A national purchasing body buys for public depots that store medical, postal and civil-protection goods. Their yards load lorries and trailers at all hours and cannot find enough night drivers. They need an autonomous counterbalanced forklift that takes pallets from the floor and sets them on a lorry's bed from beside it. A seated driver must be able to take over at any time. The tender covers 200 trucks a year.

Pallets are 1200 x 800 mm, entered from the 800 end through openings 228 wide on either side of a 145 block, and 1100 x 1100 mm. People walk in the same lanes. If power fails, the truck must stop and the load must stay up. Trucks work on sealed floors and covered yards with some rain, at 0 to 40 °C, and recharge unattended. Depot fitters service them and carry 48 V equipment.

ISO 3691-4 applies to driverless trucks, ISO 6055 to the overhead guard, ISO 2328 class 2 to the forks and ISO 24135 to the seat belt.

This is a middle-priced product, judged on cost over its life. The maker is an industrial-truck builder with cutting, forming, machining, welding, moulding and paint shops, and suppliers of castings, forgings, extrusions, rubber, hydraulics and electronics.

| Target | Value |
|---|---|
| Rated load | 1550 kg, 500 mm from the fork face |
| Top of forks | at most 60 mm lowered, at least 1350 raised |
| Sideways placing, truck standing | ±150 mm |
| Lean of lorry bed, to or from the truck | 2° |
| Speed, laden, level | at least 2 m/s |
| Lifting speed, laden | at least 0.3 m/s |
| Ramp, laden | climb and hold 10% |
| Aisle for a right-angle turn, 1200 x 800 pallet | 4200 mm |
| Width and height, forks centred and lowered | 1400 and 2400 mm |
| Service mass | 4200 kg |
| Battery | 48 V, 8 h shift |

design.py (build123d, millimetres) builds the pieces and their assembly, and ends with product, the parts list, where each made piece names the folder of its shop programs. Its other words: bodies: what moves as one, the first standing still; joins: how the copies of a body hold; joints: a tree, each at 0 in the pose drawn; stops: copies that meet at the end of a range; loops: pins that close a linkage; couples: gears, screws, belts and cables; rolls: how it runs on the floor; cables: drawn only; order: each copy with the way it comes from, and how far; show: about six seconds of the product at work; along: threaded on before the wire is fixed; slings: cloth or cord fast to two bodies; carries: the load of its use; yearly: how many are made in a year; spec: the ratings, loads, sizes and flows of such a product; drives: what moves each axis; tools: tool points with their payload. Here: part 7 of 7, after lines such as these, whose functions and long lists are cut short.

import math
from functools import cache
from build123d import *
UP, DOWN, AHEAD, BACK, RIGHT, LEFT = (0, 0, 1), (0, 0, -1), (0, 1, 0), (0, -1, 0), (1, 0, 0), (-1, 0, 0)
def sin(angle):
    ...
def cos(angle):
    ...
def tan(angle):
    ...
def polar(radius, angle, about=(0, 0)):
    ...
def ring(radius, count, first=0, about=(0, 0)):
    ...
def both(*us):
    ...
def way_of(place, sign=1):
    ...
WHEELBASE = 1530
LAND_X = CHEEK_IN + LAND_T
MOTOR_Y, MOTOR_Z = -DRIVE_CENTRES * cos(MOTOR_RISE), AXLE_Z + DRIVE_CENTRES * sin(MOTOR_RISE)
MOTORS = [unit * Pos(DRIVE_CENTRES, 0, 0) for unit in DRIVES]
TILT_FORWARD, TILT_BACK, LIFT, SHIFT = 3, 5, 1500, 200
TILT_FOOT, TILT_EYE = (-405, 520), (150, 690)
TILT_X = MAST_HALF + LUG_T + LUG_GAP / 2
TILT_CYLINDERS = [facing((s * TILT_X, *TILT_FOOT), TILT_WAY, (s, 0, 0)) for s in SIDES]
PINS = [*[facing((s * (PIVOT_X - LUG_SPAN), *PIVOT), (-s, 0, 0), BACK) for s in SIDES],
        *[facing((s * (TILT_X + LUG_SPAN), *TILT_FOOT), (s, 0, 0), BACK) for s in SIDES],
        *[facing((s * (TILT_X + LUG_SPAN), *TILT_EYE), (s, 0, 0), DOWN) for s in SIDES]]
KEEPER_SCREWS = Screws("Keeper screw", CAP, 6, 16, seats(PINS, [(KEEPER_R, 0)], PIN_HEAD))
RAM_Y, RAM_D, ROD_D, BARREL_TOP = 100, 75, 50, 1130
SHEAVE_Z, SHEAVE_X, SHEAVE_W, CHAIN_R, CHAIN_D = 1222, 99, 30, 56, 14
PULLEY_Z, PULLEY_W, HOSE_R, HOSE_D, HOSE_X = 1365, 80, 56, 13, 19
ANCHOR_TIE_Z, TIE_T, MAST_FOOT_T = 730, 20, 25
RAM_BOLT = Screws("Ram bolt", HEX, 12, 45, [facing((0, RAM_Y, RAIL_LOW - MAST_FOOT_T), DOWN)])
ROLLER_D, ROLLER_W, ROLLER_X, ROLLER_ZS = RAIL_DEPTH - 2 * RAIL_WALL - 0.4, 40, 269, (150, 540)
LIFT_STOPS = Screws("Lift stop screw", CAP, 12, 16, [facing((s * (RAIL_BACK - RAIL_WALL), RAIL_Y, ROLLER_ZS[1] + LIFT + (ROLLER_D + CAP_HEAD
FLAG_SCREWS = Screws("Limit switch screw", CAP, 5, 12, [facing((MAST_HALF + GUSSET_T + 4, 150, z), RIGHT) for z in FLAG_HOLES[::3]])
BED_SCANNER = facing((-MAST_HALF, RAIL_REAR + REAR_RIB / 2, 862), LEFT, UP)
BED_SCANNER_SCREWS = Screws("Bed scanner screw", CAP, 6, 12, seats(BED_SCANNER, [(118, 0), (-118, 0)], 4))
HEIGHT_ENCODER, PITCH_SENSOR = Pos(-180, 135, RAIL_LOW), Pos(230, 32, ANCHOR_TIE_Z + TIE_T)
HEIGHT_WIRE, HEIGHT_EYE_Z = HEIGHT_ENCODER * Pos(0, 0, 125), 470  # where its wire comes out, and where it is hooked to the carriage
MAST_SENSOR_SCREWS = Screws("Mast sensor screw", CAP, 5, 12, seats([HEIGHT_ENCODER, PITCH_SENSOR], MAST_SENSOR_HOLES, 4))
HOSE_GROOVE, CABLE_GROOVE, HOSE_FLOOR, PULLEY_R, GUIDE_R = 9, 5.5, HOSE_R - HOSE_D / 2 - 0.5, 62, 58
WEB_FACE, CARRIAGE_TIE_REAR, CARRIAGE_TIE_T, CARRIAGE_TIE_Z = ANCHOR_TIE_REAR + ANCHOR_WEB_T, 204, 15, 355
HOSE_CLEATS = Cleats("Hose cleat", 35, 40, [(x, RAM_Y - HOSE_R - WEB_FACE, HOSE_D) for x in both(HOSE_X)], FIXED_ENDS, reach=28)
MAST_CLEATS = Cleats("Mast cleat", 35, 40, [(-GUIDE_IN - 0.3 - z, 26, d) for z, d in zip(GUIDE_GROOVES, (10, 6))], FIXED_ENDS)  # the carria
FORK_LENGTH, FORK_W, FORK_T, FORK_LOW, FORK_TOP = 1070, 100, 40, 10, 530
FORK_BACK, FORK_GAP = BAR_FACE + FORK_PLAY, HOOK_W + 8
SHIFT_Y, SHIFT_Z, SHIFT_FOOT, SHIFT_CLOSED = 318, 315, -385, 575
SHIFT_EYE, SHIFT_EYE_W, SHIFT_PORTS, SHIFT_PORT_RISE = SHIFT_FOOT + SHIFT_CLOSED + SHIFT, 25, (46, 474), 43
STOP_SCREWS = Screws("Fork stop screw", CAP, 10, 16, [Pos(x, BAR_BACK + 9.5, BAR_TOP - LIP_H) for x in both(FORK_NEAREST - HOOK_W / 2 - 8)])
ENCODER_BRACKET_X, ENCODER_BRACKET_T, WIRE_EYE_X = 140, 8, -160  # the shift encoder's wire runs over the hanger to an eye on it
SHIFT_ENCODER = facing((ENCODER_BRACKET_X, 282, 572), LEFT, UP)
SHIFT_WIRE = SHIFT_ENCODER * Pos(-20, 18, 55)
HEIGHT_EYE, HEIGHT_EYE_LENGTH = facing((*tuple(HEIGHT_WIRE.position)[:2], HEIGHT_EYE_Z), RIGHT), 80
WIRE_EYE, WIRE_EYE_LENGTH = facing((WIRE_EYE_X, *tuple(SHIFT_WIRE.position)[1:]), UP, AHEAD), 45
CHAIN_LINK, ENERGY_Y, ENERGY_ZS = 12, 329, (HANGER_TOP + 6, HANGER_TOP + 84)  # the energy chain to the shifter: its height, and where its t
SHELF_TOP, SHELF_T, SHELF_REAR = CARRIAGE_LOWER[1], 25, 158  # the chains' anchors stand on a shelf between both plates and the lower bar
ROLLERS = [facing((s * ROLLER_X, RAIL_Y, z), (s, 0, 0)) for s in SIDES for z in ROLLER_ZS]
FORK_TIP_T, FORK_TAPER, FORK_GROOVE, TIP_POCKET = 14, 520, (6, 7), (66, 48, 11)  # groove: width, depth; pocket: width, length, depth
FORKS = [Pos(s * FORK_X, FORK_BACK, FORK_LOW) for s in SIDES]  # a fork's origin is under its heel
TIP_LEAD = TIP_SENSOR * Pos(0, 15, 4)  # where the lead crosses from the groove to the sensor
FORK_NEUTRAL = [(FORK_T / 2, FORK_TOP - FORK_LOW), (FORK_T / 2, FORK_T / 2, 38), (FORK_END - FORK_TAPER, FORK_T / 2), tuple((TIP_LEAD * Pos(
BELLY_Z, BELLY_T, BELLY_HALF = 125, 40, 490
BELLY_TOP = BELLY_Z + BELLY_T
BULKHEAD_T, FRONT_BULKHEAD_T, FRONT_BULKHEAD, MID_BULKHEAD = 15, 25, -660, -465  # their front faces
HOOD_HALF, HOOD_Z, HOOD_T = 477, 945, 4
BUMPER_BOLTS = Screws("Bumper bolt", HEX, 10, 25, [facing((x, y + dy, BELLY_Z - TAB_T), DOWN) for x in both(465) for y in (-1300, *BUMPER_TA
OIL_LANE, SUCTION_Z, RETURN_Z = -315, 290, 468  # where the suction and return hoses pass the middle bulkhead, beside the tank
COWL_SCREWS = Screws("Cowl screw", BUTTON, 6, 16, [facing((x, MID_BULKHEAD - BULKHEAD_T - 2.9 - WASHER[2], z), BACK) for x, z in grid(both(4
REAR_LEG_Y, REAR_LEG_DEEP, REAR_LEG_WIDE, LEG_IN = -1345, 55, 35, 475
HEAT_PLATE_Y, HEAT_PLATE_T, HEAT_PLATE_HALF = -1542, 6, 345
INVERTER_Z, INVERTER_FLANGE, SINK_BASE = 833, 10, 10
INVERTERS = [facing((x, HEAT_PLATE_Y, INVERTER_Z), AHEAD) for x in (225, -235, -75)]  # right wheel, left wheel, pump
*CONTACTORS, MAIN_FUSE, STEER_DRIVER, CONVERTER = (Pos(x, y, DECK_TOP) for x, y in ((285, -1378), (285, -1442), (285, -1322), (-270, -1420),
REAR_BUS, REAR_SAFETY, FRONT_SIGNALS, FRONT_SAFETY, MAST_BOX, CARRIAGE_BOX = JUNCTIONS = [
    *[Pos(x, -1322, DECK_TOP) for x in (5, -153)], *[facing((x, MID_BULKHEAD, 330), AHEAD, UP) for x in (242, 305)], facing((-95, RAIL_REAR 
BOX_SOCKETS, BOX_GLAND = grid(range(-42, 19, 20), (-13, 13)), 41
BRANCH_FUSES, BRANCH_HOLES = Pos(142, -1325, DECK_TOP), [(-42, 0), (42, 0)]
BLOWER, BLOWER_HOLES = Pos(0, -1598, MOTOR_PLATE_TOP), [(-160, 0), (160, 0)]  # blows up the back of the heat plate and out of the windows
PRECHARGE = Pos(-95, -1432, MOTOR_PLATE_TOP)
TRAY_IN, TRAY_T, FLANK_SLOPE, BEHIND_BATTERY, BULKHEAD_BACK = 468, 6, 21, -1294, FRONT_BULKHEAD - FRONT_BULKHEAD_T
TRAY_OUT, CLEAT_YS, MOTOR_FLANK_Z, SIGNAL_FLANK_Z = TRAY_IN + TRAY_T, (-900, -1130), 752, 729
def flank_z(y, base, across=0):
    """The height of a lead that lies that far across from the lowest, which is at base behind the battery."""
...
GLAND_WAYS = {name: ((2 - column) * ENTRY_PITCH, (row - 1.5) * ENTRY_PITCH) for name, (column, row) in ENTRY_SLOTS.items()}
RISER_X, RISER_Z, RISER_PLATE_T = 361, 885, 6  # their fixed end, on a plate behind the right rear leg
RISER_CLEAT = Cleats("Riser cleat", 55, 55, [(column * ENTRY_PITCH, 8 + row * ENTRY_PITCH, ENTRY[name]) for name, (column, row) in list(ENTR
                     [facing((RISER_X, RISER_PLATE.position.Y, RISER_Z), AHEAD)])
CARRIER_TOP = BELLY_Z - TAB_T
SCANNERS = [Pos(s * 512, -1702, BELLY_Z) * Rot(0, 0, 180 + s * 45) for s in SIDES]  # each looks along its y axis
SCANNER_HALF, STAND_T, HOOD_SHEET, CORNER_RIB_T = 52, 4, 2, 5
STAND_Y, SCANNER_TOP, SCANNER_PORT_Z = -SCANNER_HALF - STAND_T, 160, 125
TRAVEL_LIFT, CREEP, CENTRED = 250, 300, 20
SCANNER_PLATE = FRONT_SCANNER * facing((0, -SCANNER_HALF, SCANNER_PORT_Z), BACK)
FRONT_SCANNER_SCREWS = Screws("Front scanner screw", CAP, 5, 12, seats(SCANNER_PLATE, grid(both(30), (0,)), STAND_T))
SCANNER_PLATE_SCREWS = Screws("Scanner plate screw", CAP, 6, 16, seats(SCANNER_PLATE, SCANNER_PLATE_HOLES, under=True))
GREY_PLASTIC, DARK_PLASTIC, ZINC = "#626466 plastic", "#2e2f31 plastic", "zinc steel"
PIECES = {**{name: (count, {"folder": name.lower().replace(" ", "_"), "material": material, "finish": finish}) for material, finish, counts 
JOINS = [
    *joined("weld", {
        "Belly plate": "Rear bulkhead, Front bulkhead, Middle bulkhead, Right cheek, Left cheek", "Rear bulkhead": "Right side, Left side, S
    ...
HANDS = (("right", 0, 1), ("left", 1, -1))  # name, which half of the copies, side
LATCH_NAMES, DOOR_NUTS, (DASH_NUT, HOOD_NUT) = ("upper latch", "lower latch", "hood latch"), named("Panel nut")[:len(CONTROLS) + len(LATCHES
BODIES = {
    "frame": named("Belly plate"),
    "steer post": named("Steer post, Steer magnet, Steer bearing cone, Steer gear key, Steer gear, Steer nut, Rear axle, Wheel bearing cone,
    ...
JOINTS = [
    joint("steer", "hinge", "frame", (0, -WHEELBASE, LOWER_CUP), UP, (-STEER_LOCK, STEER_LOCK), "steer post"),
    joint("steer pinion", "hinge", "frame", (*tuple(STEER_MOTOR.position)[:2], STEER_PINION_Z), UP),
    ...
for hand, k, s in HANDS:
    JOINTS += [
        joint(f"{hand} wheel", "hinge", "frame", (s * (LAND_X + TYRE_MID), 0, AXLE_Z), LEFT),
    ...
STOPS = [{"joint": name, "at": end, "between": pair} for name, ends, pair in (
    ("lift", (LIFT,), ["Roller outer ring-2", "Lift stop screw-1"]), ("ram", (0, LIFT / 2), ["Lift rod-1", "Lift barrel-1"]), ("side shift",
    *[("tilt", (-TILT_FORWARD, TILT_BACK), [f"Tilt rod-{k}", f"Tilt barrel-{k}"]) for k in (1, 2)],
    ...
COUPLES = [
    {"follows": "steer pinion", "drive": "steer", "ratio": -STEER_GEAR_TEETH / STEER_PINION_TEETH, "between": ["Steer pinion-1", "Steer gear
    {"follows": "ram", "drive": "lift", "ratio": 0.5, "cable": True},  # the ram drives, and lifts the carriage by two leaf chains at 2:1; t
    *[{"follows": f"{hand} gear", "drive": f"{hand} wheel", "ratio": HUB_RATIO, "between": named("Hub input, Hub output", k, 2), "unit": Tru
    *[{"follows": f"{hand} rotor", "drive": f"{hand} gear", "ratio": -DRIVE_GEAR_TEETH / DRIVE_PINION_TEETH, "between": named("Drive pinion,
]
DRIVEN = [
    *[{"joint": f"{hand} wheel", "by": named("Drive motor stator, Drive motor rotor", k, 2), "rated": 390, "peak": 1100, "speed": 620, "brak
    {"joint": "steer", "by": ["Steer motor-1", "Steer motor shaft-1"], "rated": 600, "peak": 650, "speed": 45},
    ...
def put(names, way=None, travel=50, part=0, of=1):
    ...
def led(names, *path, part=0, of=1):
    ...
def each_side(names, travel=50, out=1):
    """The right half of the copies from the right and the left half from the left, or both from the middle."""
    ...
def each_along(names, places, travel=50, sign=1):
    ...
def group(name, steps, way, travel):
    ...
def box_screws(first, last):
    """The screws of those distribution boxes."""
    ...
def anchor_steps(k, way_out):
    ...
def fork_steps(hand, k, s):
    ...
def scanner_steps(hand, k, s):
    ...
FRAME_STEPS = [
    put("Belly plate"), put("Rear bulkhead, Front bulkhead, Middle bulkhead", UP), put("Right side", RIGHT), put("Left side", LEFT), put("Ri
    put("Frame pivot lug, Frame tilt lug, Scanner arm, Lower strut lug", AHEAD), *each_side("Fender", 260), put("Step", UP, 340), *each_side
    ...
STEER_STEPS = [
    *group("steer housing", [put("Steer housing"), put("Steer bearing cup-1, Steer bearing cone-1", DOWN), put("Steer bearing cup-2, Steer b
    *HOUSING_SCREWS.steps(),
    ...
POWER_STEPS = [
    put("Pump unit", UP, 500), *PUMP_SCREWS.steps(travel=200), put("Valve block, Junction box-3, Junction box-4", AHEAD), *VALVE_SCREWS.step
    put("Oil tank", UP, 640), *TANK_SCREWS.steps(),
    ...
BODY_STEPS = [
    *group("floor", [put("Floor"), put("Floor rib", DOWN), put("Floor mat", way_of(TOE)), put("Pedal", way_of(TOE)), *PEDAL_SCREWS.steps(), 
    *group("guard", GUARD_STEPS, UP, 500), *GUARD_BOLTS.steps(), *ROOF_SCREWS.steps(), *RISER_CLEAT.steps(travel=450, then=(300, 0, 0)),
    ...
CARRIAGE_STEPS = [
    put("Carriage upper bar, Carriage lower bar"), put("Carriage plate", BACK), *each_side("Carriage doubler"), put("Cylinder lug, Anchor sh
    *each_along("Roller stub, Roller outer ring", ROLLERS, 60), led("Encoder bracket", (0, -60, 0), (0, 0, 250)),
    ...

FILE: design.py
CROSSHEAD_STEPS = [
    put("Crosshead"), put("Pulley strap", UP), *each_side("Chain guard"), put("Cable keeper", LEFT),
    *[step for hand, k, s in HANDS for step in group(f"{hand} sheave", [put("Chain sheave", None, 0, k, 2), put("Sheave inner ring, Sheave outer ring", (-s, 0, 0), 40, k, 2),
                                                                        put("Sheave retaining ring", (-s, 0, 0), 12, k, 2)], (s, 0, 0), 80)],
    *each_side("Sheave circlip"), put("Cable pulley", LEFT), put("Pulley circlip-1", LEFT, 15),
]
MAST_STEPS = [
    put("Mast foot"), put("Rail", UP), *each_side("Rear rib, Front rib"), put("Lower tie", BACK), put("Anchor tie", BACK, 170), put("Anchor web", BACK),
    put("Middle tie", BACK, 130), *each_side("Rail pad"), *each_side("Mast gusset, Tilt shelf"),
    put("Top tie", BACK, 80), put("Mast pivot lug", BACK), put("Mast tilt lug", UP), *each_side("Pivot bush"), put("Scanner shield", LEFT), put("Rail plate", RIGHT), put("Height encoder", AHEAD, 110),
    put("Pitch sensor", BACK, 80), *MAST_SENSOR_SCREWS.steps(), put("Bed scanner", LEFT), *BED_SCANNER_SCREWS.steps(), put("Limit switch", RIGHT), *FLAG_SCREWS.steps(),
    put("Junction box-5", BACK), *box_screws(MAST_BOX, MAST_BOX), *anchor_steps(0, (0, 200, 0)), *anchor_steps(1, (0, 200, 0)), *HOSE_CLEATS.steps(0, 1), *MAST_CLEATS.steps(0, 1),
    put("Lift barrel, Lift rod", UP, 2050), *RAM_BOLT.steps(),
]
LIFT_STEPS = [
    *group("front scanner", [put("Scanner plate"), put("Scanner-3", AHEAD), *FRONT_SCANNER_SCREWS.steps()], AHEAD, 100), *SCANNER_PLATE_SCREWS.steps(travel=130),
    *group("carriage", CARRIAGE_STEPS, UP, 2050), *LIFT_STOPS.steps(),
    *group("crosshead", CROSSHEAD_STEPS, UP, 950), led("Crosshead bolt", (0, 0, 80), (0, 100, 0)), put("Hose pulley", AHEAD, 130), put("Pulley pin", RIGHT, 110), put("Pulley circlip-2", LEFT, 15),
]
DOOR_STEPS = [put("Door"), put("Hinge cap half", LEFT), put("Cord eye-2", AHEAD), put("Touchscreen, Screen glass", BACK), *SCREEN_SCREWS.steps(), put("Start button, Stop button, Key switch, Service port", BACK),
              *[put("Latch, Latch handle", BACK, 50, k, 3) for k in range(2)], put(", ".join(DOOR_NUTS), AHEAD), put("Latch cam-1, Latch cam-2", AHEAD, 10), *LATCH_SCREWS.steps(slice(2))]
CABINET_STEPS = [
    put("Cabinet"), put("Door stop, Cord eye-1", BACK, 100), put("Hinge pin half", LEFT), put("Cabinet rail", AHEAD), put("Knuckle-5, Knuckle-6, Knuckle-7, Knuckle-8", AHEAD), put("Grommet", DOWN, 15), put("Backplate spacer", BACK, 200),
    {"group": "backplate", "steps": [put("Backplate"), put("Computer, Safety controller, Network switch, Radio, Terminal strip, Stop relay, Board spacer", BACK), *UNIT_SCREWS.steps(), put("IO board", BACK), *BOARD_SCREWS.steps()]},
    led("@backplate", (0, -20, 0), (0, 0, 7), (0, -200, 0)), *BACKPLATE_SCREWS.steps(), led("Filter fan-1", (-100, 0, 0), (0, -160, 0)), put("Filter fan-2", BACK, 160), *VENT_SCREWS.steps(), *each_side("Run lamp"), put("Sounder", RIGHT),
    put("Panel nut-8, Panel nut-10", LEFT), put("Panel nut-9", RIGHT), put("Aerial, Flat aerial", UP, 20), put("Aerial nut", DOWN, 15),
    put("Tower light, Green lens, Amber lens, Red lens", RIGHT), *TOWER_SCREWS.steps(), led("Tower nut", (-15, 0, 0), (0, 0, -12), (-40, 0, 0), (0, -160, 0)), put("Pendant", LEFT), *PENDANT_SCREWS.steps(),
    put("Door gasket", BACK, 15), {"group": "door", "steps": DOOR_STEPS}, led("@door", (0, 0, 30), (0, -60, 0)), {"put": ["Door cord-1"], "in_place": "tied"},
]
AUTOMATION_STEPS = [
    put("Cabinet buffer", BACK), *group("cabinet", CABINET_STEPS, BACK, 100), *each_along("Hinge pin", HINGE_PINS, 125), *each_along("Hinge circlip", HINGE_PINS, 10, -1), put("Cabinet pin", UP, 130),
    *group("pedestal", [put("Pedestal base"), put("Pedestal", UP), put("Lidar, Lidar dome", UP), *LIDAR_SCREWS.steps(), put("Lidar nut", DOWN, 15)], UP, 50), *PEDESTAL_SCREWS.steps(),
    put("Camera bracket", BACK), *CAMERA_BRACKET_SCREWS.steps(), put("Roof camera", way_of(ROOF_CAMERA), 100), *CAMERA_SCREWS.steps(), *each_along("Warning lamp", WARNING_LAMPS, 22),
    *each_side("Work light, Side sensor", 70), *LEG_SCREWS.steps(),
    *group("bumper", [put("Bumper carrier"), put("Bumper tab, Corner plate", UP), put("Corner rib", UP), put("Contact edge", DOWN)], DOWN, 160), *BUMPER_BOLTS.steps(),
    *[step for side in HANDS for step in scanner_steps(*side)],
]
ORDER = [
    *FRAME_STEPS, *STEER_STEPS, *POWER_STEPS, *BODY_STEPS, *group("mast", MAST_STEPS, AHEAD, 300),
    *[put(f"Pivot pin-{k + 1}", way_of(PINS[k]), 75) for k in (0, 1, 4, 5)], *KEEPER_SCREWS.steps(slice(2)), *KEEPER_SCREWS.steps(slice(4, 6)),
    *[put(f"Pin nipple-{k + 1}", way_of(PINS[k]), 12) for k in (0, 1, 4, 5)], *LIFT_STEPS, put("Right cowl", RIGHT, 130), put("Left cowl", LEFT, 130), put("Cowl washer", BACK, 10), *COWL_SCREWS.steps(),
    *[step for side in HANDS for step in fork_steps(*side)], *STOP_SCREWS.steps(), *AUTOMATION_STEPS,
]

# ---------------------------------------------------------------- Chains, hoses and cables
LEAD, PLUS, POWER, HOSE = "black rubber", "red rubber", "orange rubber", "black rubber"


def cable(d, finish, *way):
    """A run through corners, rounded to three diameters. A word among them names the body that carries the corners after it."""
    body, corners = "frame", []
    for item in way:
        if isinstance(item, str):
            body = item
        else:
            corners.append((body, item.position if isinstance(item, Location) else Vector(item)))
    legs = [b[1] - a[1] for a, b in zip(corners, corners[1:])]
    wanted = [0, *[max(3.2 * d * tan(a.get_angle(b) / 2), 1) for a, b in zip(legs, legs[1:])], 0]
    room = [0.98 * leg.length / (wanted[k] + wanted[k + 1] or 1) for k, leg in enumerate(legs)]
    through = [(*corners[0], legs[0].normalized())]
    for k, (body, corner) in enumerate(corners[1:-1]):
        before, after = legs[k].normalized(), legs[k + 1].normalized()
        reach = wanted[k + 1] * min(1, room[k], room[k + 1])
        through += [(body, corner - before * reach, before), (body, corner + after * reach, after)]
    through.append((*corners[-1], legs[-1].normalized()))
    return {"d": d, "finish": finish, "through": [[body, [round(c, 1) for c in point], [round(c, 3) for c in heading]] for body, point, heading in through]}


def reeved(d, finish, x, z, radius, before, after):
    """A run that rises on the mast, passes over a wheel of the ram and falls to the carriage."""
    run = cable(d, finish, *before, "mast", (x, RAM_Y - radius, 860))
    over = [["ram", [x, *polar(radius, a, (RAM_Y, z))], [0, sin(a), -cos(a)]] for a in range(180, -1, -45)]
    return {**run, "through": run["through"] + over + cable(d, finish, "carriage", *after)["through"]}


def clamped(cleats, k, finish, z, radius, before, low, *after):
    """A hose or lead that is reeved between way k of two cleats; under the carriage's it turns off at the height low."""
    (x, rear, _), (_, front, _), d = cleats.way(0, k), cleats.way(1, k), cleats.ways[k][2]
    return reeved(d, finish, x, z, radius, [*before, "mast", (x, rear, 560), (x, rear, 700)], [(x, front, CARRIAGE_TIE_Z + 25), (x, front, low), *after])


def on(place, *points):
    return [place * Pos(*point) for point in points]


def left_flank(k, lane):
    """Motor lead k: behind the battery, through the cleats on its left and on the front bulkhead, and on through both windows."""
    (x, *_), (_, front, z) = MOTOR_CLEATS.way(0, k), MOTOR_CLEATS.way(2, k)
    return *[(x, y, flank_z(y, MOTOR_FLANK_Z, MOTOR_WAYS[k][0])) for y in (BEHIND_BATTERY, front)], (-390, front, z), (lane - 90, front, z), (lane, front, z - 42 * (k // 6)), (lane, -500, WINDOW_Z)


def right_flank(k, lane, y):
    """Signal lead k: behind the battery, through the cleats on its right, and at lane through both windows as far as y."""
    x, outer = SIGNAL_CLEATS.way(0, k).X, k % 2
    rear, front = [(x, end, flank_z(end, SIGNAL_FLANK_Z, SIGNAL_CLEATS.ways[k][0])) for end in (-1289 - 13 * outer, -720 + 14 * outer)]
    return rear, front, (lane, *front[1:]), (lane, y, front[2] - 18)


def beside_battery(k, y, z):
    """From the battery's plug at y and z, over the right tray and through way k of its cleat."""
    x, _, high = BATTERY_CLEAT.way(0, k)
    return (PLUG_X, y, z), (x, y, high), (x, BEHIND_BATTERY - 17 * (k > 1), high)


def socket(box, k, *out):
    """An M12 socket of a distribution box, and corners straight out from it."""
    return on(box, *[(*BOX_SOCKETS[k], 30 + z) for z in (0, *out)])


def gland(box, out, dx=0, dy=0):
    """Where a home run leaves its box, and a corner straight out from it."""
    return on(box, *[(BOX_GLAND + dx, dy, 30 + z) for z in (0, out)])


def plug(name, dx=0, out=60):
    """A terminal of the I/O board, and a corner above it."""
    x, y = BOARD_PLUGS[name]
    return on(BOARD, (x + dx, y, BOARD_T), (x + dx, y, out))


def under(x, y, top, z):
    """From a terminal in the underside of a unit in the cabinet, down to z."""
    return (x, y, top), (x, y, z)


def riser(name):
    """Where a lead stands above the riser cleat, at the height of its loop."""
    column, row = ENTRY_SLOTS[name]
    x, y, _ = RISER_CLEAT.way(0, 0)
    return x + column * ENTRY_PITCH, y + row * ENTRY_PITCH, LOOP_Z + column * ENTRY_PITCH


def out_of_cabinet(name, start):
    """Across the cabinet, down through its floor, and round a free loop that gives the slack for its swing."""
    (x, y, _), (_, ahead, low), bight = (GLAND * Pos(*GLAND_WAYS[name])).position, riser(name), LOOP_X - ENTRY_SLOTS[name][1] * ENTRY_PITCH
    z = start[-1].position.Z if isinstance(start[-1], Location) else start[-1][2]
    return "cabinet", *start, (x, y, z), (x, y, low), (bight, y, low), (bight, ahead, low), "frame"


def down_the_riser(name, start, z):
    return *out_of_cabinet(name, start), riser(name), (*riser(name)[:2], z)


def rear_run(name, finish, start, z, *end):
    """From the cabinet to a unit on the deck."""
    return cable(ENTRY[name], finish, *down_the_riser(name, start, z), *end)


def front_way(name, start, k, lane, y):
    """From the cabinet, as signal lead k, to the bay ahead of the middle bulkhead."""
    flank = right_flank(k, lane, y)
    _, rear, z = flank[0]
    return *down_the_riser(name, start, z + 45), (riser(name)[0] + 40, rear, z), *flank


def front_run(name, start, k, lane, y, *end):
    return cable(ENTRY[name], LEAD, *front_way(name, start, k, lane, y), *end)


def roof_run(name, finish, start, z, *end):
    """From the cabinet up inside the right rear leg, and out of its hole at z."""
    n = list(ENTRY).index(name) - RISER_LEADS
    (dy, dz), out = ring(5.5, 5)[n], ring(3.5, 3, 90, (rear_leg_y(z), z))[n // 2]
    inside, outside, entry = LEG_IN - 12 - dz, LEG_IN - REAR_LEG_WIDE - 25, (REAR_LEG_Y + dy, LEG_ENTRY_Z + dz)
    return cable(ENTRY[name], finish, *out_of_cabinet(name, start), (RISER_X + 15, *riser(name)[1:]), (outside, *entry), (inside, *entry), (inside, entry[0], 1300),
                 *[(inside, rear_leg_y(high) + ahead + dy, high) for high, ahead in ((1600, 10), (z - 60, 0))], (inside, *out), (outside, *out), *end)


def up_front_leg(s, dy):
    """Over the cheek and into the open foot of a front leg."""
    x = s * (LEG_IN + LEG_WIDE / 2)
    return (s * 305, -215 + dy, 490), (s * 305, -86 + dy, 531), (x, -86 + dy, 531), (x, leg_y(600) + dy, 600)


def round_front_leg(s):
    """Inside the bend of a front leg."""
    centre = (FRONT_LEG[1][0] - LEG_BEND * tan((90 - LEG_LEAN) / 2), ROOF_Z - LEG_BEND)
    return [(s * (LEG_IN + LEG_WIDE / 2), *polar(LEG_BEND + 6, a, centre)) for a in (28, 53, 78)]


def down_the_side(s, n, k, dy=0):
    """From socket n of the rear safety box through the deck's notch, in way k of the cleats on the rear bulkhead, and out through the side plate."""
    (x, y, _), (_, _, z) = SCANNER_CLEATS.way(0, k), SCANNER_CLEATS.way(1, k or 2)
    return (*socket(REAR_SAFETY, n, 30 + 8 * k), (x, -1289, 740 + 8 * k), (x, -1289, 660), (x, y, 630), (x, y, z), (s * 325, y, z), (s * 440, -1288, z - 45),
            (s * 478, -1190 + dy, 235), (s * 474, -1190 + dy, 182), (s * 545, -1190 + dy, 128))


def motor_leads(inverter, first, ends):
    """U, V and W, one above the other round the battery from way first on; ends: the lane and the last corners of each."""
    x = inverter.position.X
    return [cable(MOTOR_WAYS[k][2], POWER, (x + dx, STUD_Y, AC_Z), (x + dx, -1420, AC_Z), (x + dx, *flank[0][1:]), *flank, *end)
            for k, (dx, (lane, *end)) in enumerate(zip((-40, 0, 40), ends), first) for flank in [left_flank(k, lane)]]


def motor_signal(k, inverter, dx, lane, y, *end):
    """From an inverter's plug to a brake or an encoder."""
    flank, x = right_flank(k, lane, y), inverter.position.X + dx
    return cable(SIGNAL_CLEATS.ways[k][2], LEAD, (x, STUD_Y + 2, INVERTER_Z), (x, -1400, INVERTER_Z - 15), (max(x, -140), -1345, INVERTER_Z - 20), (max(x, 0) + 40, *flank[0][1:]), *flank, *end)


def onto_motor(s, x, radius):
    """Down on to a traction motor's brake or encoder."""
    return (s * x, MOTOR_Y, 450), (s * x, MOTOR_Y, MOTOR_Z + radius)


def energy_chain(y):
    """From the bracket on the carriage, round its bend, to the hanger."""
    return cable(CHAIN_LINK, DARK_PLASTIC, "carriage", (ENCODER_BRACKET_X, y, ENERGY_ZS[1]), "shifter", *[(2 * SHIFT, y, z) for z in ENERGY_ZS[::-1]], (0, y, ENERGY_ZS[0]))


def tip_lead(hand, k, s):
    """From the carriage's box through the energy chain, in a free loop to the top of a fork, wherever it is set, and along its groove."""
    x, lane = -s * (FORK_W - FORK_GROOVE[1]) / 2, ENERGY_Y + 3 * s
    (y, top), (_, z, radius), taper, _ = FORK_NEUTRAL
    heel = [(x, *polar(radius / cos(11.25), 191.25 + 22.5 * n, (y + radius, z + radius))) for n in range(4)]
    first = cable(4, LEAD, "carriage", *socket(CARRIAGE_BOX, 3 + 2 * k, 18), (-160 + 20 * k, 252, ENERGY_ZS[1]), (60, lane, ENERGY_ZS[1]), (ENCODER_BRACKET_X, lane, ENERGY_ZS[1]))
    last = cable(4, LEAD, "shifter", (0, lane, ENERGY_ZS[0]), (-25, lane, ENERGY_ZS[0]), (-25, 352 + 3 * s, 720), f"{hand} fork",
                 *on(FORKS[k], (x, -22, 710), (x, -22, top + 60), (x, y, top + 25), *heel, (x, *taper)), *on(FORKS[k] * TIP_LEAD, (x, 0, 0), (-s * 16, 0, 0)))
    return {**first, "through": first["through"] + energy_chain(lane)["through"][1:-1] + last["through"]}


def to_door(k, place, depth):
    """In a hanging loop beside the door's hinges, along the door, and into the back of a device."""
    x, z, edge = place.position.X, place.position.Z, 24 - CABINET_HALF + 5 * k
    return ((edge + 40, -1598, 1385), (edge, -1626, 1385), (edge + 25, -1615, 1300), "door", (edge, DOOR_Y + 14, 1280), (edge, DOOR_Y + 14, 1222 - 4 * k), (x - 30, DOOR_Y + 14, 1222 - 4 * k),
            (x - 30, DOOR_Y + depth + 30, 1222 - 4 * k), (x, DOOR_Y + depth + 30, z), (x, DOOR_Y + depth, z))


STUD_Y, DC_Z, AC_Z, WINDOW_Z = HEAT_PLATE_Y + 66, INVERTER_Z - 45, INVERTER_Z + 45, 545
RIGHT_DRIVE, LEFT_DRIVE, PUMP_DRIVE = (place.position.X for place in INVERTERS)

FUSE_STUDS, FIRST_STUDS, SECOND_STUDS = ([place * Pos(x, 0, z) for x in both(42)] for place, z in zip((MAIN_FUSE, *CONTACTORS), (56, 72, 72)))
UNDER_ROOF, VALVE_FACE, PLUG_X, PLUG_Z = ROOF_TOP - ROOF_TUBE / 2, MID_BULKHEAD + 80, 400, BELLY_TOP + BATTERY_H + 20
LOOP_X, LOOP_Z = 265, 985  # the innermost and lowest of the loops under the cabinet
(FOOT_PORT, HEAD_PORT), PORT_Z = [SHIFT_FOOT + x for x in SHIFT_PORTS], SHIFT_Z + SHIFT_PORT_RISE
SHIFT_HOSES = [[(HEAD_PORT, 235, 272), (HEAD_PORT, 250, PORT_Z), (HEAD_PORT, SHIFT_Y - 10, PORT_Z)],
               [(-110, 248, 272), (-190, SHIFT_Y - 14, PORT_Z + 4), (-250, SHIFT_Y, PORT_Z), (FOOT_PORT + 10, SHIFT_Y, PORT_Z)]]
# Between the cleats, leads are tied into looms and to the nearest steel every 300; the ties aren't drawn
CABLES = [
    *[reeved(CHAIN_D, "blackened steel", x, SHEAVE_Z, CHAIN_R, ["mast", (x, RAM_Y - CHAIN_R, ANCHOR_TIE_Z + TIE_T + 62)], [(x, RAM_Y + CHAIN_R, SHELF_TOP + z) for z in (130, 62)]) for x in both(SHEAVE_X)],
    # Suction, pressure and return; lift, tilt and side shift. The oil's way inside hoses and bought units isn't drawn
    cable(32, HOSE, (OIL_LANE, -580, SUCTION_Z), (OIL_LANE, -360, SUCTION_Z), (-195, -360, SUCTION_Z)),
    cable(19, HOSE, (-150, -307, 290), (-150, -243, 290), (-150, -243, 455), (-150, VALVE_FACE, 455)),
    cable(22, HOSE, *[(x, y, RETURN_Z) for x, y in ((-174, VALVE_FACE), (-174, -312), (OIL_LANE, -312), (OIL_LANE, -570), (-235, -570))]),
    cable(19, HOSE, (-100, VALVE_FACE, 460), (-100, -300, 460), (0, -200, 430), (0, -30, 380), "mast", (0, -25, 150), (0, RAM_Y - 20, 150)),
    *[cable(11, HOSE, (x, VALVE_FACE, z), (x, port.Y, port.Z), f"{hand} tilt barrel", (s * 300, port.Y, port.Z), port)
      for hand, k, s in HANDS for reach, x, z in ((130, -170 + 60 * s, 512), (280, -170 + 30 * s, 512)) for port in [(TILT_CYLINDERS[k] * Pos(-48, 0, reach)).position]],
    *[clamped(HOSE_CLEATS, k, HOSE, PULLEY_Z, HOSE_R, [(x - 170, VALVE_FACE, 487), (x - 170, -300, 487), (x - 20, -60, 480)], 272, *SHIFT_HOSES[k]) for k, x in enumerate(both(HOSE_X))],
    # The encoders' wires
    cable(1, "steel", "mast", HEIGHT_WIRE, "carriage", HEIGHT_EYE),
    cable(1, "steel", "carriage", SHIFT_WIRE, "shifter", WIRE_EYE),
    # 48 V in 95 mm2: plug, fuse, both contactors, inverters and back; the short links are bus bars, drawn round
    cable(19, PLUS, *beside_battery(0, -820, PLUG_Z), (400, BEHIND_BATTERY, BATTERY_CLEAT.way(0, 0).Z), Pos(0, 0, 90) * FUSE_STUDS[0], FUSE_STUDS[0]),
    *[cable(19, PLUS, *link) for link in ((FUSE_STUDS[1], FIRST_STUDS[1]), (FIRST_STUDS[0], SECOND_STUDS[0]), (SECOND_STUDS[1], (RIGHT_DRIVE + 30, STUD_Y, DC_Z)))],
    cable(19, LEAD, *beside_battery(1, -785, PLUG_Z + 20), (RIGHT_DRIVE - 30, BEHIND_BATTERY, BATTERY_CLEAT.way(0, 1).Z), (RIGHT_DRIVE - 30, -1390, DC_Z + 36), (RIGHT_DRIVE - 30, STUD_Y, DC_Z)),
    *[cable(19, finish, (a + dx, STUD_Y, DC_Z), (a + dx, y, z), (b + dx, y, z), (b + dx, STUD_Y, DC_Z))
      for finish, dx, z in ((PLUS, 30, DC_Z - 12), (LEAD, -30, DC_Z + 10)) for a, b, y in ((RIGHT_DRIVE, PUMP_DRIVE, -1374), (PUMP_DRIVE, LEFT_DRIVE, -1408))],
    # Precharge, across both contactors: from the 15 A branch fuse to the inverters' common plus
    cable(5, PLUS, *on(BRANCH_FUSES, (-22, 14, 38), (-22, 14, 62)), (60, -1385, 746), *on(PRECHARGE, (-40, 47, 54), (-40, 0, 54), (-40, 0, 30))),
    cable(5, PLUS, *on(PRECHARGE, (40, 0, 30), (40, 0, 60)), (PUMP_DRIVE + 30, STUD_Y + 20, DC_Z - 14), (PUMP_DRIVE + 30, STUD_Y, DC_Z - 4)),
    # Charging contacts in 50 mm2, and their pilot to the battery's management board
    *[cable(d, finish, (x, y, BELLY_Z), (x, y, PLUG_Z - x), (190, to, z), (290, to, z))
      for k, (finish, to, z) in enumerate(((PLUS, -808, PLUG_Z), (LEAD, -772, PLUG_Z), (LEAD, -790, PLUG_Z + 25))) for (x, y, _), d in [(CHARGE_CLEAT.way(0, k), CHARGE_CLEAT.ways[k][2])]],
    # Motors: three single leads each, 50 mm2 to the wheels and 70 mm2 to the pump; their brakes and encoders
    *motor_leads(INVERTERS[1], 0, [(lane, (lane, end.position.Y, WINDOW_Z), (lane, end.position.Y, end.position.Z), end, MOTORS[1] * Pos(112, 0, z))
                                   for lane, out, z in ((-6, 224, -106), (10, 208, -128), (26, 192, -150)) for end in [MOTORS[1] * Pos(out, 0, z)]]),
    *motor_leads(INVERTERS[2], 3, [(x, (x, -360, WINDOW_Z), (x, -360, 402)) for x in (53, 75, 97)]),
    *motor_leads(INVERTERS[0], 6, [(x, (x, -345, WINDOW_Z), *on(MOTORS[0], (200, 0, x - LAND_X), (112, 0, x - LAND_X))) for x in (213, 235, 257)]),
    *[motor_signal(k, inverter, dx, lane, -280, *onto_motor(s, x, r))
      for s, inverter, leads in ((1, INVERTERS[0], ((8, 146), (9, 270))), (-1, INVERTERS[1], ((10, 136), (11, 279)))) for (k, lane), dx, x, r in zip(leads, (-16, -7), (52, 92), (29, 74))],
    motor_signal(7, INVERTERS[2], -16, 288, -400, (190, -360, 440), (190, -360, 375)),
    # The second outputs of both traction encoders and of the steering sensor, straight to the safety controller
    *[front_run(f"{hand} speed", under(78 + 12 * k, -1540, 1306, 1280 - 8 * k), 12 + k, (157, 110)[k], -280, *onto_motor(s, 42, 29)) for hand, k, s in HANDS],
    rear_run("steer angle", LEAD, under(62, -1490, 1306, 1284), 768, (0, -1348, 768), (0, -1362, 718), (0, 25 - WHEELBASE, 715)),
    # Steering controller and converter: supply through the branch fuses, motor, sensor
    cable(6, PLUS, SECOND_STUDS[1], (205, -1400, 760), *on(BRANCH_FUSES, (22, -14, 75), (22, -14, 38))),
    cable(6, PLUS, FUSE_STUDS[1], (205, -1322, 750), *on(BRANCH_FUSES, (22, 14, 70), (22, 14, 38))),
    *[cable(6, PLUS, *on(BRANCH_FUSES, (-22, dy, 38), (-22, dy, 75)), (80, y, 755), (-170, y, 755), *end) for dy, y, end in (
        (-14, -1362, ((-180, -1395, 705), (-214, -1395, 705))), (14, -1322, ((-280, -1322, 755), (-280, -1322, 730))))],
    *[cable(6, LEAD, (LEFT_DRIVE - 30, STUD_Y, DC_Z), (x, -1440, 770), (x, y, 760), (x, y, 730)) for x, y in ((-310, -1392), (-352, -1345))],
    cable(10, POWER, (-214, -1445, 715), (-120, -1445, 735), (22.3, -1444, 735)),
    cable(6, LEAD, (-25, -WHEELBASE, 715), (-90, -WHEELBASE, 715), (-185, -1455, 705), (-214, -1455, 705)),
    # 24 V to the cabinet, and the key switch to the battery's signal contacts
    rear_run("supply", PLUS, under(-280, -1489, 1141, 1104), 797, (-352, -1310, 797), (-352, -1310, 730)),
    cable(ENTRY["key"], LEAD, *beside_battery(2, -803, PLUG_Z + 32), (430, -1311, 843), (*riser("key")[:2], 840), riser("key"), "cabinet", *out_of_cabinet("key", [(60, -1600, 1240)])[-2:0:-1], *to_door(6, CONTROLS[2], 42)),
    # Rear bus box: CAN to the computer and 24 V from the strip; to the battery, the inverters, the steering controller, the armrest and the fans
    rear_run("bus", LEAD, [*under(-200, -1530, 1281, 1095), (100, -1505, 1095)], 783, *gland(REAR_BUS, 73, dy=-5)[::-1]),
    rear_run("bus supply", PLUS, under(-240, -1503, 1141, 1113), 775, *gland(REAR_BUS, 65, dy=5)[::-1]),
    cable(6, LEAD, *beside_battery(3, -768, PLUG_Z + 32), (430, -1311, 855), *socket(REAR_BUS, 5, 145)[::-1]),
    *[cable(6, LEAD, *socket(REAR_BUS, k, 100), (drive + 4, -1362, 820), (drive + 4, STUD_Y + 2, INVERTER_Z)) for k, drive in ((6, RIGHT_DRIVE), (4, PUMP_DRIVE), (2, LEFT_DRIVE))],
    cable(6, LEAD, *socket(REAR_BUS, 0, 25), (-160, -1375, 735), (-178, -1412, 720), (-214, -1412, 720)),
    cable(4, LEAD, *socket(REAR_BUS, 1, 50), (-115, -1385, 756), (-115, -1460, 746), (-140, -1485, 722), *on(BLOWER, (-140, 60, 30), (-140, 24, 30))),
    *[cable(3, LEAD, *on(BLOWER, (-140, 24, 40), (-140, 38, 40)), (x + 30, -1560, 730), (x + 30, -1560, INVERTER_Z - 88)) for x in (RIGHT_DRIVE, LEFT_DRIVE, PUMP_DRIVE)],
    # The seat's two leads, with a bight for the hood's swing
    *[cable(d, LEAD, *socket(box, 7, 100), (dx - 55, -1430, 830), (dx - 55, -1430, 875), "hood", *[(SEAT_X + dx, SEAT_LEAD_Y, HOOD_Z + dz) for dz in (-55, 40)], (SEAT_X + dx, -1290, HOOD_Z + 40))
      for d, box, dx in ((6, REAR_BUS, 3), (4, REAR_SAFETY, -3))],
    # Rear safety box: its home run to the safety controller; scanners, contact edge, seat and buckle switches, the coil and feedback of both contactors and the precharge relay, safe torque off
    rear_run("rear safety", LEAD, under(-20, -1545, 1306, 1262), 790, (-20, -1345, 790), *gland(REAR_SAFETY, 80)[::-1]),
    *[cable(6, LEAD, *down_the_side(s, n, 1 + s), (s * 548, -1250, 131), (s * 548, -1480, 131), (s * 530, -1570, 160), *on(SCANNERS[k], (0, STAND_Y - 45, SCANNER_PORT_Z), (0, -SCANNER_HALF, SCANNER_PORT_Z)))
      for (_, k, s), n in zip(HANDS, (5, 1))],
    cable(4, LEAD, *down_the_side(1, 3, 1, 6), (605, -1150, 135), (605, -1150, CARRIER_TOP)),
    *[cable(6, LEAD, *socket(REAR_SAFETY, k, 26), (-60, y, 736), (185, y, 736), *on(place, (-85, 0, 35), (-56, 0, 35))) for k, y, place in ((6, -1356, CONTACTORS[0]), (4, -1364, CONTACTORS[1]))],
    cable(5, LEAD, *socket(REAR_SAFETY, 0, 35), (-150, -1395, 765), *on(PRECHARGE, (0, 0, 70), (0, 0, 30))),
    cable(5, LEAD, (LEFT_DRIVE, STUD_Y + 2, INVERTER_Z - 8), (LEFT_DRIVE, -1452, INVERTER_Z - 8), (LEFT_DRIVE, -1452, 730)),
    *[cable(5, LEAD, *start, (b + 14, -1366, 822), (b + 14, STUD_Y + 2, INVERTER_Z)) for b, start in (
        (LEFT_DRIVE, socket(REAR_SAFETY, 2, 100)), *[(b, ((a + 19, STUD_Y + 2, INVERTER_Z + 7), (a + 19, -1366, 829))) for a, b in ((LEFT_DRIVE, PUMP_DRIVE), (PUMP_DRIVE, RIGHT_DRIVE))])],
    # Valve coils, straight to the I/O board
    front_run("valves", plug("valves", 0, 72), 0, 120, -410, (-75, -410, 480)),
    # Front signal box: home runs to the board's inputs, the computer's CAN port and the board's lamp outputs; pedals, pressure sensor, display, column, work lights and the mast
    front_run("inputs", [*plug("inputs", 0, 88), (270, -1570, 1160)], 2, 194, -380, *gland(FRONT_SIGNALS, 55, dy=-6)[::-1]),
    front_run("front bus", [*under(-130, -1535, 1281, 1250), (-130, -1590, 1250), (260, -1590, 1245)], 4, 180, -400, *gland(FRONT_SIGNALS, 35, 5, 5)[::-1]),
    front_run("lamps", plug("lamps", 12, 75), 6, 168, -365, *gland(FRONT_SIGNALS, 70, -5, 5)[::-1]),
    *[cable(5, LEAD, *socket(FRONT_SIGNALS, 6 + k, 110 + 8 * k), (180, -325, 600), *on(pedal, (0, 0, -40), (0, 0, 0))) for k, pedal in enumerate(PEDALS)],
    cable(5, LEAD, *socket(FRONT_SIGNALS, 4, 20), (228, -420, 450), (-75, -430, 450)),
    *[cable(6, LEAD, *socket(box, 5, 150 + 8 * k), (305, -180, 600), *on(DASH_PLATE, (296 + 8 * k, 20, -25), (296 + 8 * k, 120, -25), (296 + 8 * k, 120, 22), (320, 260, 50)), *on(place, (0, 0, -40), (0, 0, 0)))
      for k, (box, place) in enumerate(((FRONT_SIGNALS, DISPLAY), (FRONT_SAFETY, SWITCH_POD)))],
    cable(6, LEAD, *socket(FRONT_SIGNALS, 3, 160), (290, -180, 600), *on(DASH_PLATE, (270, 20, -25), (COLUMN_X, 200, -25), (COLUMN_X, 250, -25), (COLUMN_X, 250, DASH_PLATE_T))),
    *[cable(5, LEAD, *socket(box, 1 + k, 170), (285, -255, 470), *up_front_leg(s, dy), *on(place, (0, 0, -LEG_WIDE / 2), (0, 0, 0)))
      for _, k, s in HANDS for box, dy, place in ((FRONT_SAFETY, -7, SIDE_SENSORS[k]), (FRONT_SIGNALS, 0, WORK_LIGHTS[k]))],
    *[cable(4, LEAD, *on(WORK_LIGHTS[k], (0, 0, 0), (0, 0, -LEG_WIDE / 2)), *round_front_leg(s), *on(Pos(0, 16, 0) * WARNING_LAMPS[k + 1], (0, 0, -LEG_WIDE / 2), (0, 0, 0))) for _, k, s in HANDS],
    # Front safety box: its home run to the safety controller; the switch pod and the side sensors above, the mode selector, the shift encoder's two channels by the mast's box, the front scanner and the height encoder
    cable(5, LEAD, *socket(FRONT_SAFETY, 7, 140), (284, -180, 600), *on(DASH_PLATE, (262, 20, -33), (MODE_SELECTOR.position.X, 290, -33)), *on(MODE_SELECTOR, (0, 0, -72), (0, 0, -42))),
    cable(5, LEAD, *socket(FRONT_SAFETY, 6, 160), (200, -252, 460), (-100, -30, 455), "mast", *socket(MAST_BOX, 3, 25)[::-1]),
    front_run("front safety", [*under(40, -1555, 1306, 1250), (250, -1575, 1250)], 1, 306, -380, *gland(FRONT_SAFETY, 55)[::-1]),
    cable(6, LEAD, *socket(FRONT_SAFETY, 0, 160), (270, -250, 440), (95, -18, 420), (95, -18, 200), (95, 110, 200), (48, 134, 196), *on(SCANNER_PLATE, (0, 0, 19), (0, 0, 0))),
    cable(5, LEAD, *socket(FRONT_SAFETY, 4, 160), (260, -250, 450), (-180, -15, 440), "mast", (-180, -15, 290), (-180, 74, 290), *on(HEIGHT_ENCODER, (0, -61, 60), (0, -42, 60))),
    # Roof: the camera and the lidar have an Ethernet lead each from the switch, and a 24 V lead each from a fused way of the strip
    *[roof_run(name, finish, start, LEG_EXIT_ZS[0], *[(x, y, UNDER_ROOF + d) for x, y in ((405, -1226), (-175, -1226), (-175, -1320))], *on(ROOF_CAMERA, (-80, -37, 5 - 3 * d), (-42, -37, 5 - 3 * d)))
      for name, finish, start, d in (("camera", LEAD, under(150, -1526, 1306, 1278), 3), ("camera supply", PLUS, under(-200, -1503, 1141, 1122), -3))],
    *[roof_run(name, finish, start, LEG_EXIT_ZS[1], *[(x + d, y + d, UNDER_ROOF) for x, y in ((405, -1210), (30, -1210))], (d, -1146, UNDER_ROOF), (d, -1146, LIDAR.position.Z + 14), LIDAR * Pos(d, 48, 14))
      for name, finish, start, d in (("lidar", LEAD, under(180, -1518, 1306, 1286), 3), ("lidar supply", PLUS, under(-180, -1489, 1141, 1120), -3))],
    roof_run("roof lamp", LEAD, plug("lamps", 20), LEG_EXIT_ZS[0], (410, -1267, 1960), (225, -1267, 1960), (225, -1350, 1945), (225, -1350, 1966)),
    # Mast and carriage: the bed scanner and the pallet camera have an Ethernet lead each, straight to the switch
    cable(12, LEAD, *socket(FRONT_SIGNALS, 0, 160), (200, -250, 440), (-50, -60, 440), "mast", *gland(MAST_BOX, 40)[::-1]),
    front_run("bed scanner", under(158, -1490, 1306, 1276), 3, 297, -330, (-200, -40, 480), "mast", (-305, -15, 560), (-305, 38, 620), (-305, 38, 802), (-330, -15, 802), (-390, -15, 802), BED_SCANNER * Pos(-60, -65, 50)),
    clamped(MAST_CLEATS, 1, LEAD, SHEAVE_Z, HOSE_FLOOR + 3.5, [*front_way("pallet camera", under(172, -1545, 1306, 1268), 5, 297, -310), (-140, -40, 480)], 310, (-140, 226, 310), (-140, 226, 395), (-40, 226, 420), (-40, 260, 420)),
    cable(5, LEAD, "mast", *socket(MAST_BOX, 7, 24), (-60, 20, 330), (301, 36, 660), (301, 36, 800), (230, 32, 800), (230, 32, 774)),
    cable(5, LEAD, "mast", *socket(MAST_BOX, 5, 24), (-75, 20, 340), (308, 41, 670), (308, 41, 780), (312, 56, 900), (312, 56, 1840), (360, 50, 1870), (360, 150, 1910), (358, 150, 1950)),
    clamped(MAST_CLEATS, 0, LEAD, SHEAVE_Z, HOSE_FLOOR + 5.5, ["mast", *socket(MAST_BOX, 1, 35), (-127, -10, 380)], 296, (-80, 234, 296), *gland(CARRIAGE_BOX, 36)[::-1]),
    cable(5, LEAD, "carriage", *socket(CARRIAGE_BOX, 7, 45), (115, 225, 450), *on(SHIFT_ENCODER, (0, -57, 25), (0, -30, 25))),
    # Fork tips: through an energy chain, which rolls on the hanger over the whole shift and is drawn as one round cable
    energy_chain(ENERGY_Y),
    *[tip_lead(*side) for side in HANDS],
    # Inside the cabinet: 24 V to each unit, data, controls, lamps, fans and aerials
    *[cable(5, PLUS, "cabinet", (x, -1500, 1191), (x, -1500, z), (to, -1500, z), (to, -1500, top)) for x, z, to, top in ((-270, 1235, -230, 1281), (-130, 1272, 0, 1306), (-115, 1264, 165, 1306), (-100, 1256, 275, 1311))],
    cable(5, PLUS, "cabinet", (-90, -1508, 1191), (-90, -1508, 1243), (62, -1508, 1243), *plug("supply", 0, 28)[::-1]),
    *[cable(5, LEAD, "cabinet", (a, y, 1281 if a < 0 else 1306), (a, y, 1245), (b, y, 1245), (b, y, 1306 if b < 200 else 1311)) for a, b, y in ((-130, 145, -1530), (188, 255, -1508))],
    cable(6, LEAD, "cabinet", (-150, -1542, 1310), (-150, -1590, 1310), *to_door(-1, Pos(-70, 0, 0) * SCREEN, 30)),
    cable(5, LEAD, "cabinet", (-110, -1522, 1281), (-110, -1522, 1250), (62, -1522, 1250), *plug("bus", 0, 41)[::-1]),
    *[cable(4, LEAD, "cabinet", *start, *to_door(k, place, 42)) for k, (place, start) in enumerate(zip(CONTROLS, (
        plug("panel", 0, 115), *[((x, -1566, 1340), (x, -1595, 1340)) for x in (-10, 45)], ((165, -1556, 1340), (165, -1595, 1340)), ((-110, -1541, 1320), (-110, -1595, 1320)))))],
    cable(6, LEAD, "cabinet", (5, -1490, 1306), (-10, -1490, 1231)),  # the stop relay's coil and feedback
    cable(6, PLUS, "cabinet", (-10, -1571, 1150), (-10, -1595, 1150), *plug("stop", 0, 114)[::-1]),  # its contacts, in the valves' supply
    cable(5, LEAD, "cabinet", (-100, -1541, 1390), (-100, -1592, 1390), (20, -1592, 1390), (20, -1566, 1390)),  # CAN between the computer and the safety controller
    *[cable(4, LEAD, "cabinet", *plug("lamps", dx, 100), *on(place, (0, 0, -depth - 45), (0, 0, -depth))) for dx, place, depth in ((0, RUN_LAMPS[0], 42), (-20, RUN_LAMPS[1], 42), (10, SOUNDER, 42), (-10, TOWER, 0))],
    *[cable(4, LEAD, "cabinet", (x, -1517, 1175), (x, -1590, 1175), *on(vent, (0, 0, 70), (0, 0, 38))) for x, vent in zip((-100, -280), VENTS)],
    *[cable(4, LEAD, "cabinet", (x, -1492, 1411), (x, -1492, 1432), *on(place, (0, 0, -36), (0, 0, -14))) for x, place in zip((285, 245, 265), (*AERIALS, FLAT_AERIAL))],
    cable(5, LEAD, "cabinet", (-25, -1567, 1345), (-25, -1585, 1345), (-330, -1575, 1310), *on(PENDANT, (0, 0, -45), (0, 0, 0))),
]


def raised(height):
    """The lift at that height, with the sheaves, pulleys and rollers that it turns."""
    wheels = {**{name: 2 * CHAIN_R for name in ("right sheave", "left sheave", "hose pulley", "cable pulley")}, **{f"roller {k + 1}": (-1) ** k * ROLLER_D / 2 for k in range(len(ROLLERS))}}
    return {"lift": height, **{name: round(math.degrees(height / radius)) for name, radius in wheels.items()}}


LOAD_KG, LOAD_CENTRE = 1550, 500
product = {
    "name": "Autonomous counterbalanced forklift",
    "yearly": 200,
    "pieces": {name: entry for name, (_, entry) in PIECES.items()},
    "bodies": BODIES,
    "joins": JOINS,
    "joints": JOINTS,
    "stops": STOPS,
    "loops": [*[{"between": [f"{hand} tilt rod", "mast"], "at": [s * TILT_X, *TILT_EYE], "axis": RIGHT} for hand, _, s in HANDS],
              *[{"between": [f"{hand} strut rod", "frame"], "at": [s * STRUT_X, *STRUT_FOOT], "axis": RIGHT} for hand, _, s in HANDS],
              {"between": ["shift rod", "shifter"], "at": [SHIFT_EYE, SHIFT_Y, SHIFT_Z], "axis": AHEAD}],
    "slings": [["Door cord-1", "cabinet", "door"]],
    "couples": COUPLES,
    "drives": DRIVEN,
    "tools": [{"on": "Upper fork bar-1", "at": [0, FORK_BACK + FORK_T + LOAD_CENTRE, FORK_LOW + FORK_T], "payload_kg": LOAD_KG}],
    "rolls": {"along": AHEAD, "wheels": [[f"{hand} {wheel}", f"{tyre}-{k + 1}"] for hand, k, _ in HANDS for wheel, tyre in (("wheel", "Front tyre"), ("rear wheel", "Rear tyre"))]},
    "carries": [{"on": ["Fork-1", "Fork-2"], "newtons": round(LOAD_KG * 9.81)}],
    # Supply rails
    #   48 V, 450 Ah from the battery, whose output the key switch turns on: with the key out, or the plug under the hood pulled, all is dead.
    #     Through the 640 A plug, the 500 A fuse and two contactors in series (95 mm2): three inverters and, by a 50 A fuse, the steering controller (6 mm2).
    #     Lifting the rated load takes 225 A and driving at rating 230 A; the controller limits the sum to 450 A.
    #     Precharge: before the contactors close, a relay feeds the four DC links, about 65 mF, through the 15 A fuse and 10 ohm: 4.8 A at most, and within 2.5 V after 2 s.
    #   24 V, 20 A from the converter, fed ahead of the contactors by the 15 A fuse, through the fused terminal strip: computer, safety controller, switch, radio, screen, I/O board,
    #     roof lidar, roof camera, sensors, fans and blower. The bed scanner and the pallet camera are fed over Ethernet.
    #   24 V, 4 A for the valve coils: from the I/O board through the stop relay's two contacts, and back to the board's J8.
    #   Charging, 200 A: the battery's management board switches the contacts on only while the charger answers on the pilot.
    # Drivers
    #   Each traction motor (117 A rated, 50 mm2) and the pump motor (265 A rated, 70 mm2): its inverter, which limits the leads' current; brake, encoder and temperature sensor by signal leads to it.
    #   Steering motor: the steering controller. Valve coils (J4), tower light, lamps and sounder (J5): the I/O board.
    # Stop circuit, all in two channels to the safety controller, and none of it through the computer or the I/O board
    #   20 of its 24 inputs. By their own leads: stop buttons on door and pendant, key, steering angle and the stop relay's feedback (5).
    #     By the rear safety box: two scanners, contact edge, seat switch, buckle switch, two mirror contacts and the precharge relay's feedback (8).
    #     By the front safety box: front scanner, two side sensors, height encoder, shift encoder, and the dash's stop switch and mode selector (7). Both traction encoders go to its speed monitor.
    #   7 of its 8 outputs: torque off, two contactors, stop relay, precharge relay, and two that choose one of the scanners' four field sets by speed, direction and steering angle.
    #   In automatic mode the scanners govern; it stops the truck if that runs faster than the chosen field allows, or faster than CREEP with the forks under TRAVEL_LIFT.
    #   In manual mode the seat and buckle switches govern.
    #   In both modes it stops the truck if that runs faster than CREEP with the shifting frame more than CENTRED off its middle.
    #   On a stop it takes the torque off all four motors, drops both contactors, so that the brakes fall in, and drops the stop relay, so that every valve shuts and the load stays up.
    #   It restarts only when the mirror and feedback contacts have closed, and closes the contactors only after the precharge.
    # Inputs
    #   I/O board J3, by the front signal box: accelerator, brake pedal, lift pressure, lift limit and two fork tips. J7: start button.
    #   CAN bus to the computer: battery (charge, current, temperature and cut-off warning), inverters, steering controller with its sensor, armrest, column, display, pitch sensor, shift encoder,
    #     I/O board and safety controller.
    #   Network switch: roof lidar, roof camera, bed scanner and pallet camera, each by its own lead.
    "cables": CABLES,
    "order": ORDER,
    "show": [
        {"move": {"steer": 60, "steering wheel": -240}, "seconds": 0.7}, {"move": {"steer": 0, "steering wheel": 0}, "seconds": 0.6},
        {"move": {"tilt": TILT_BACK, **raised(TRAVEL_LIFT)}, "seconds": 0.6}, {"move": {"roll": 700}, "seconds": 1.1}, {"move": raised(LIFT), "seconds": 1.3},
        {"move": {"side shift": SHIFT, "tilt": 0}, "seconds": 0.7}, {"move": {"side shift": -SHIFT}, "seconds": 0.7}, {"move": {**raised(TRAVEL_LIFT), "side shift": 0}, "seconds": 0.8}, {"move": {"roll": 0}, "seconds": 0.5},
        {"move": raised(0), "seconds": 0.4},
    ],
    "spec": {"size": [3332, 1252, 2160], "grams": 3700000, "volts": 48, "run_hours": 8},
}
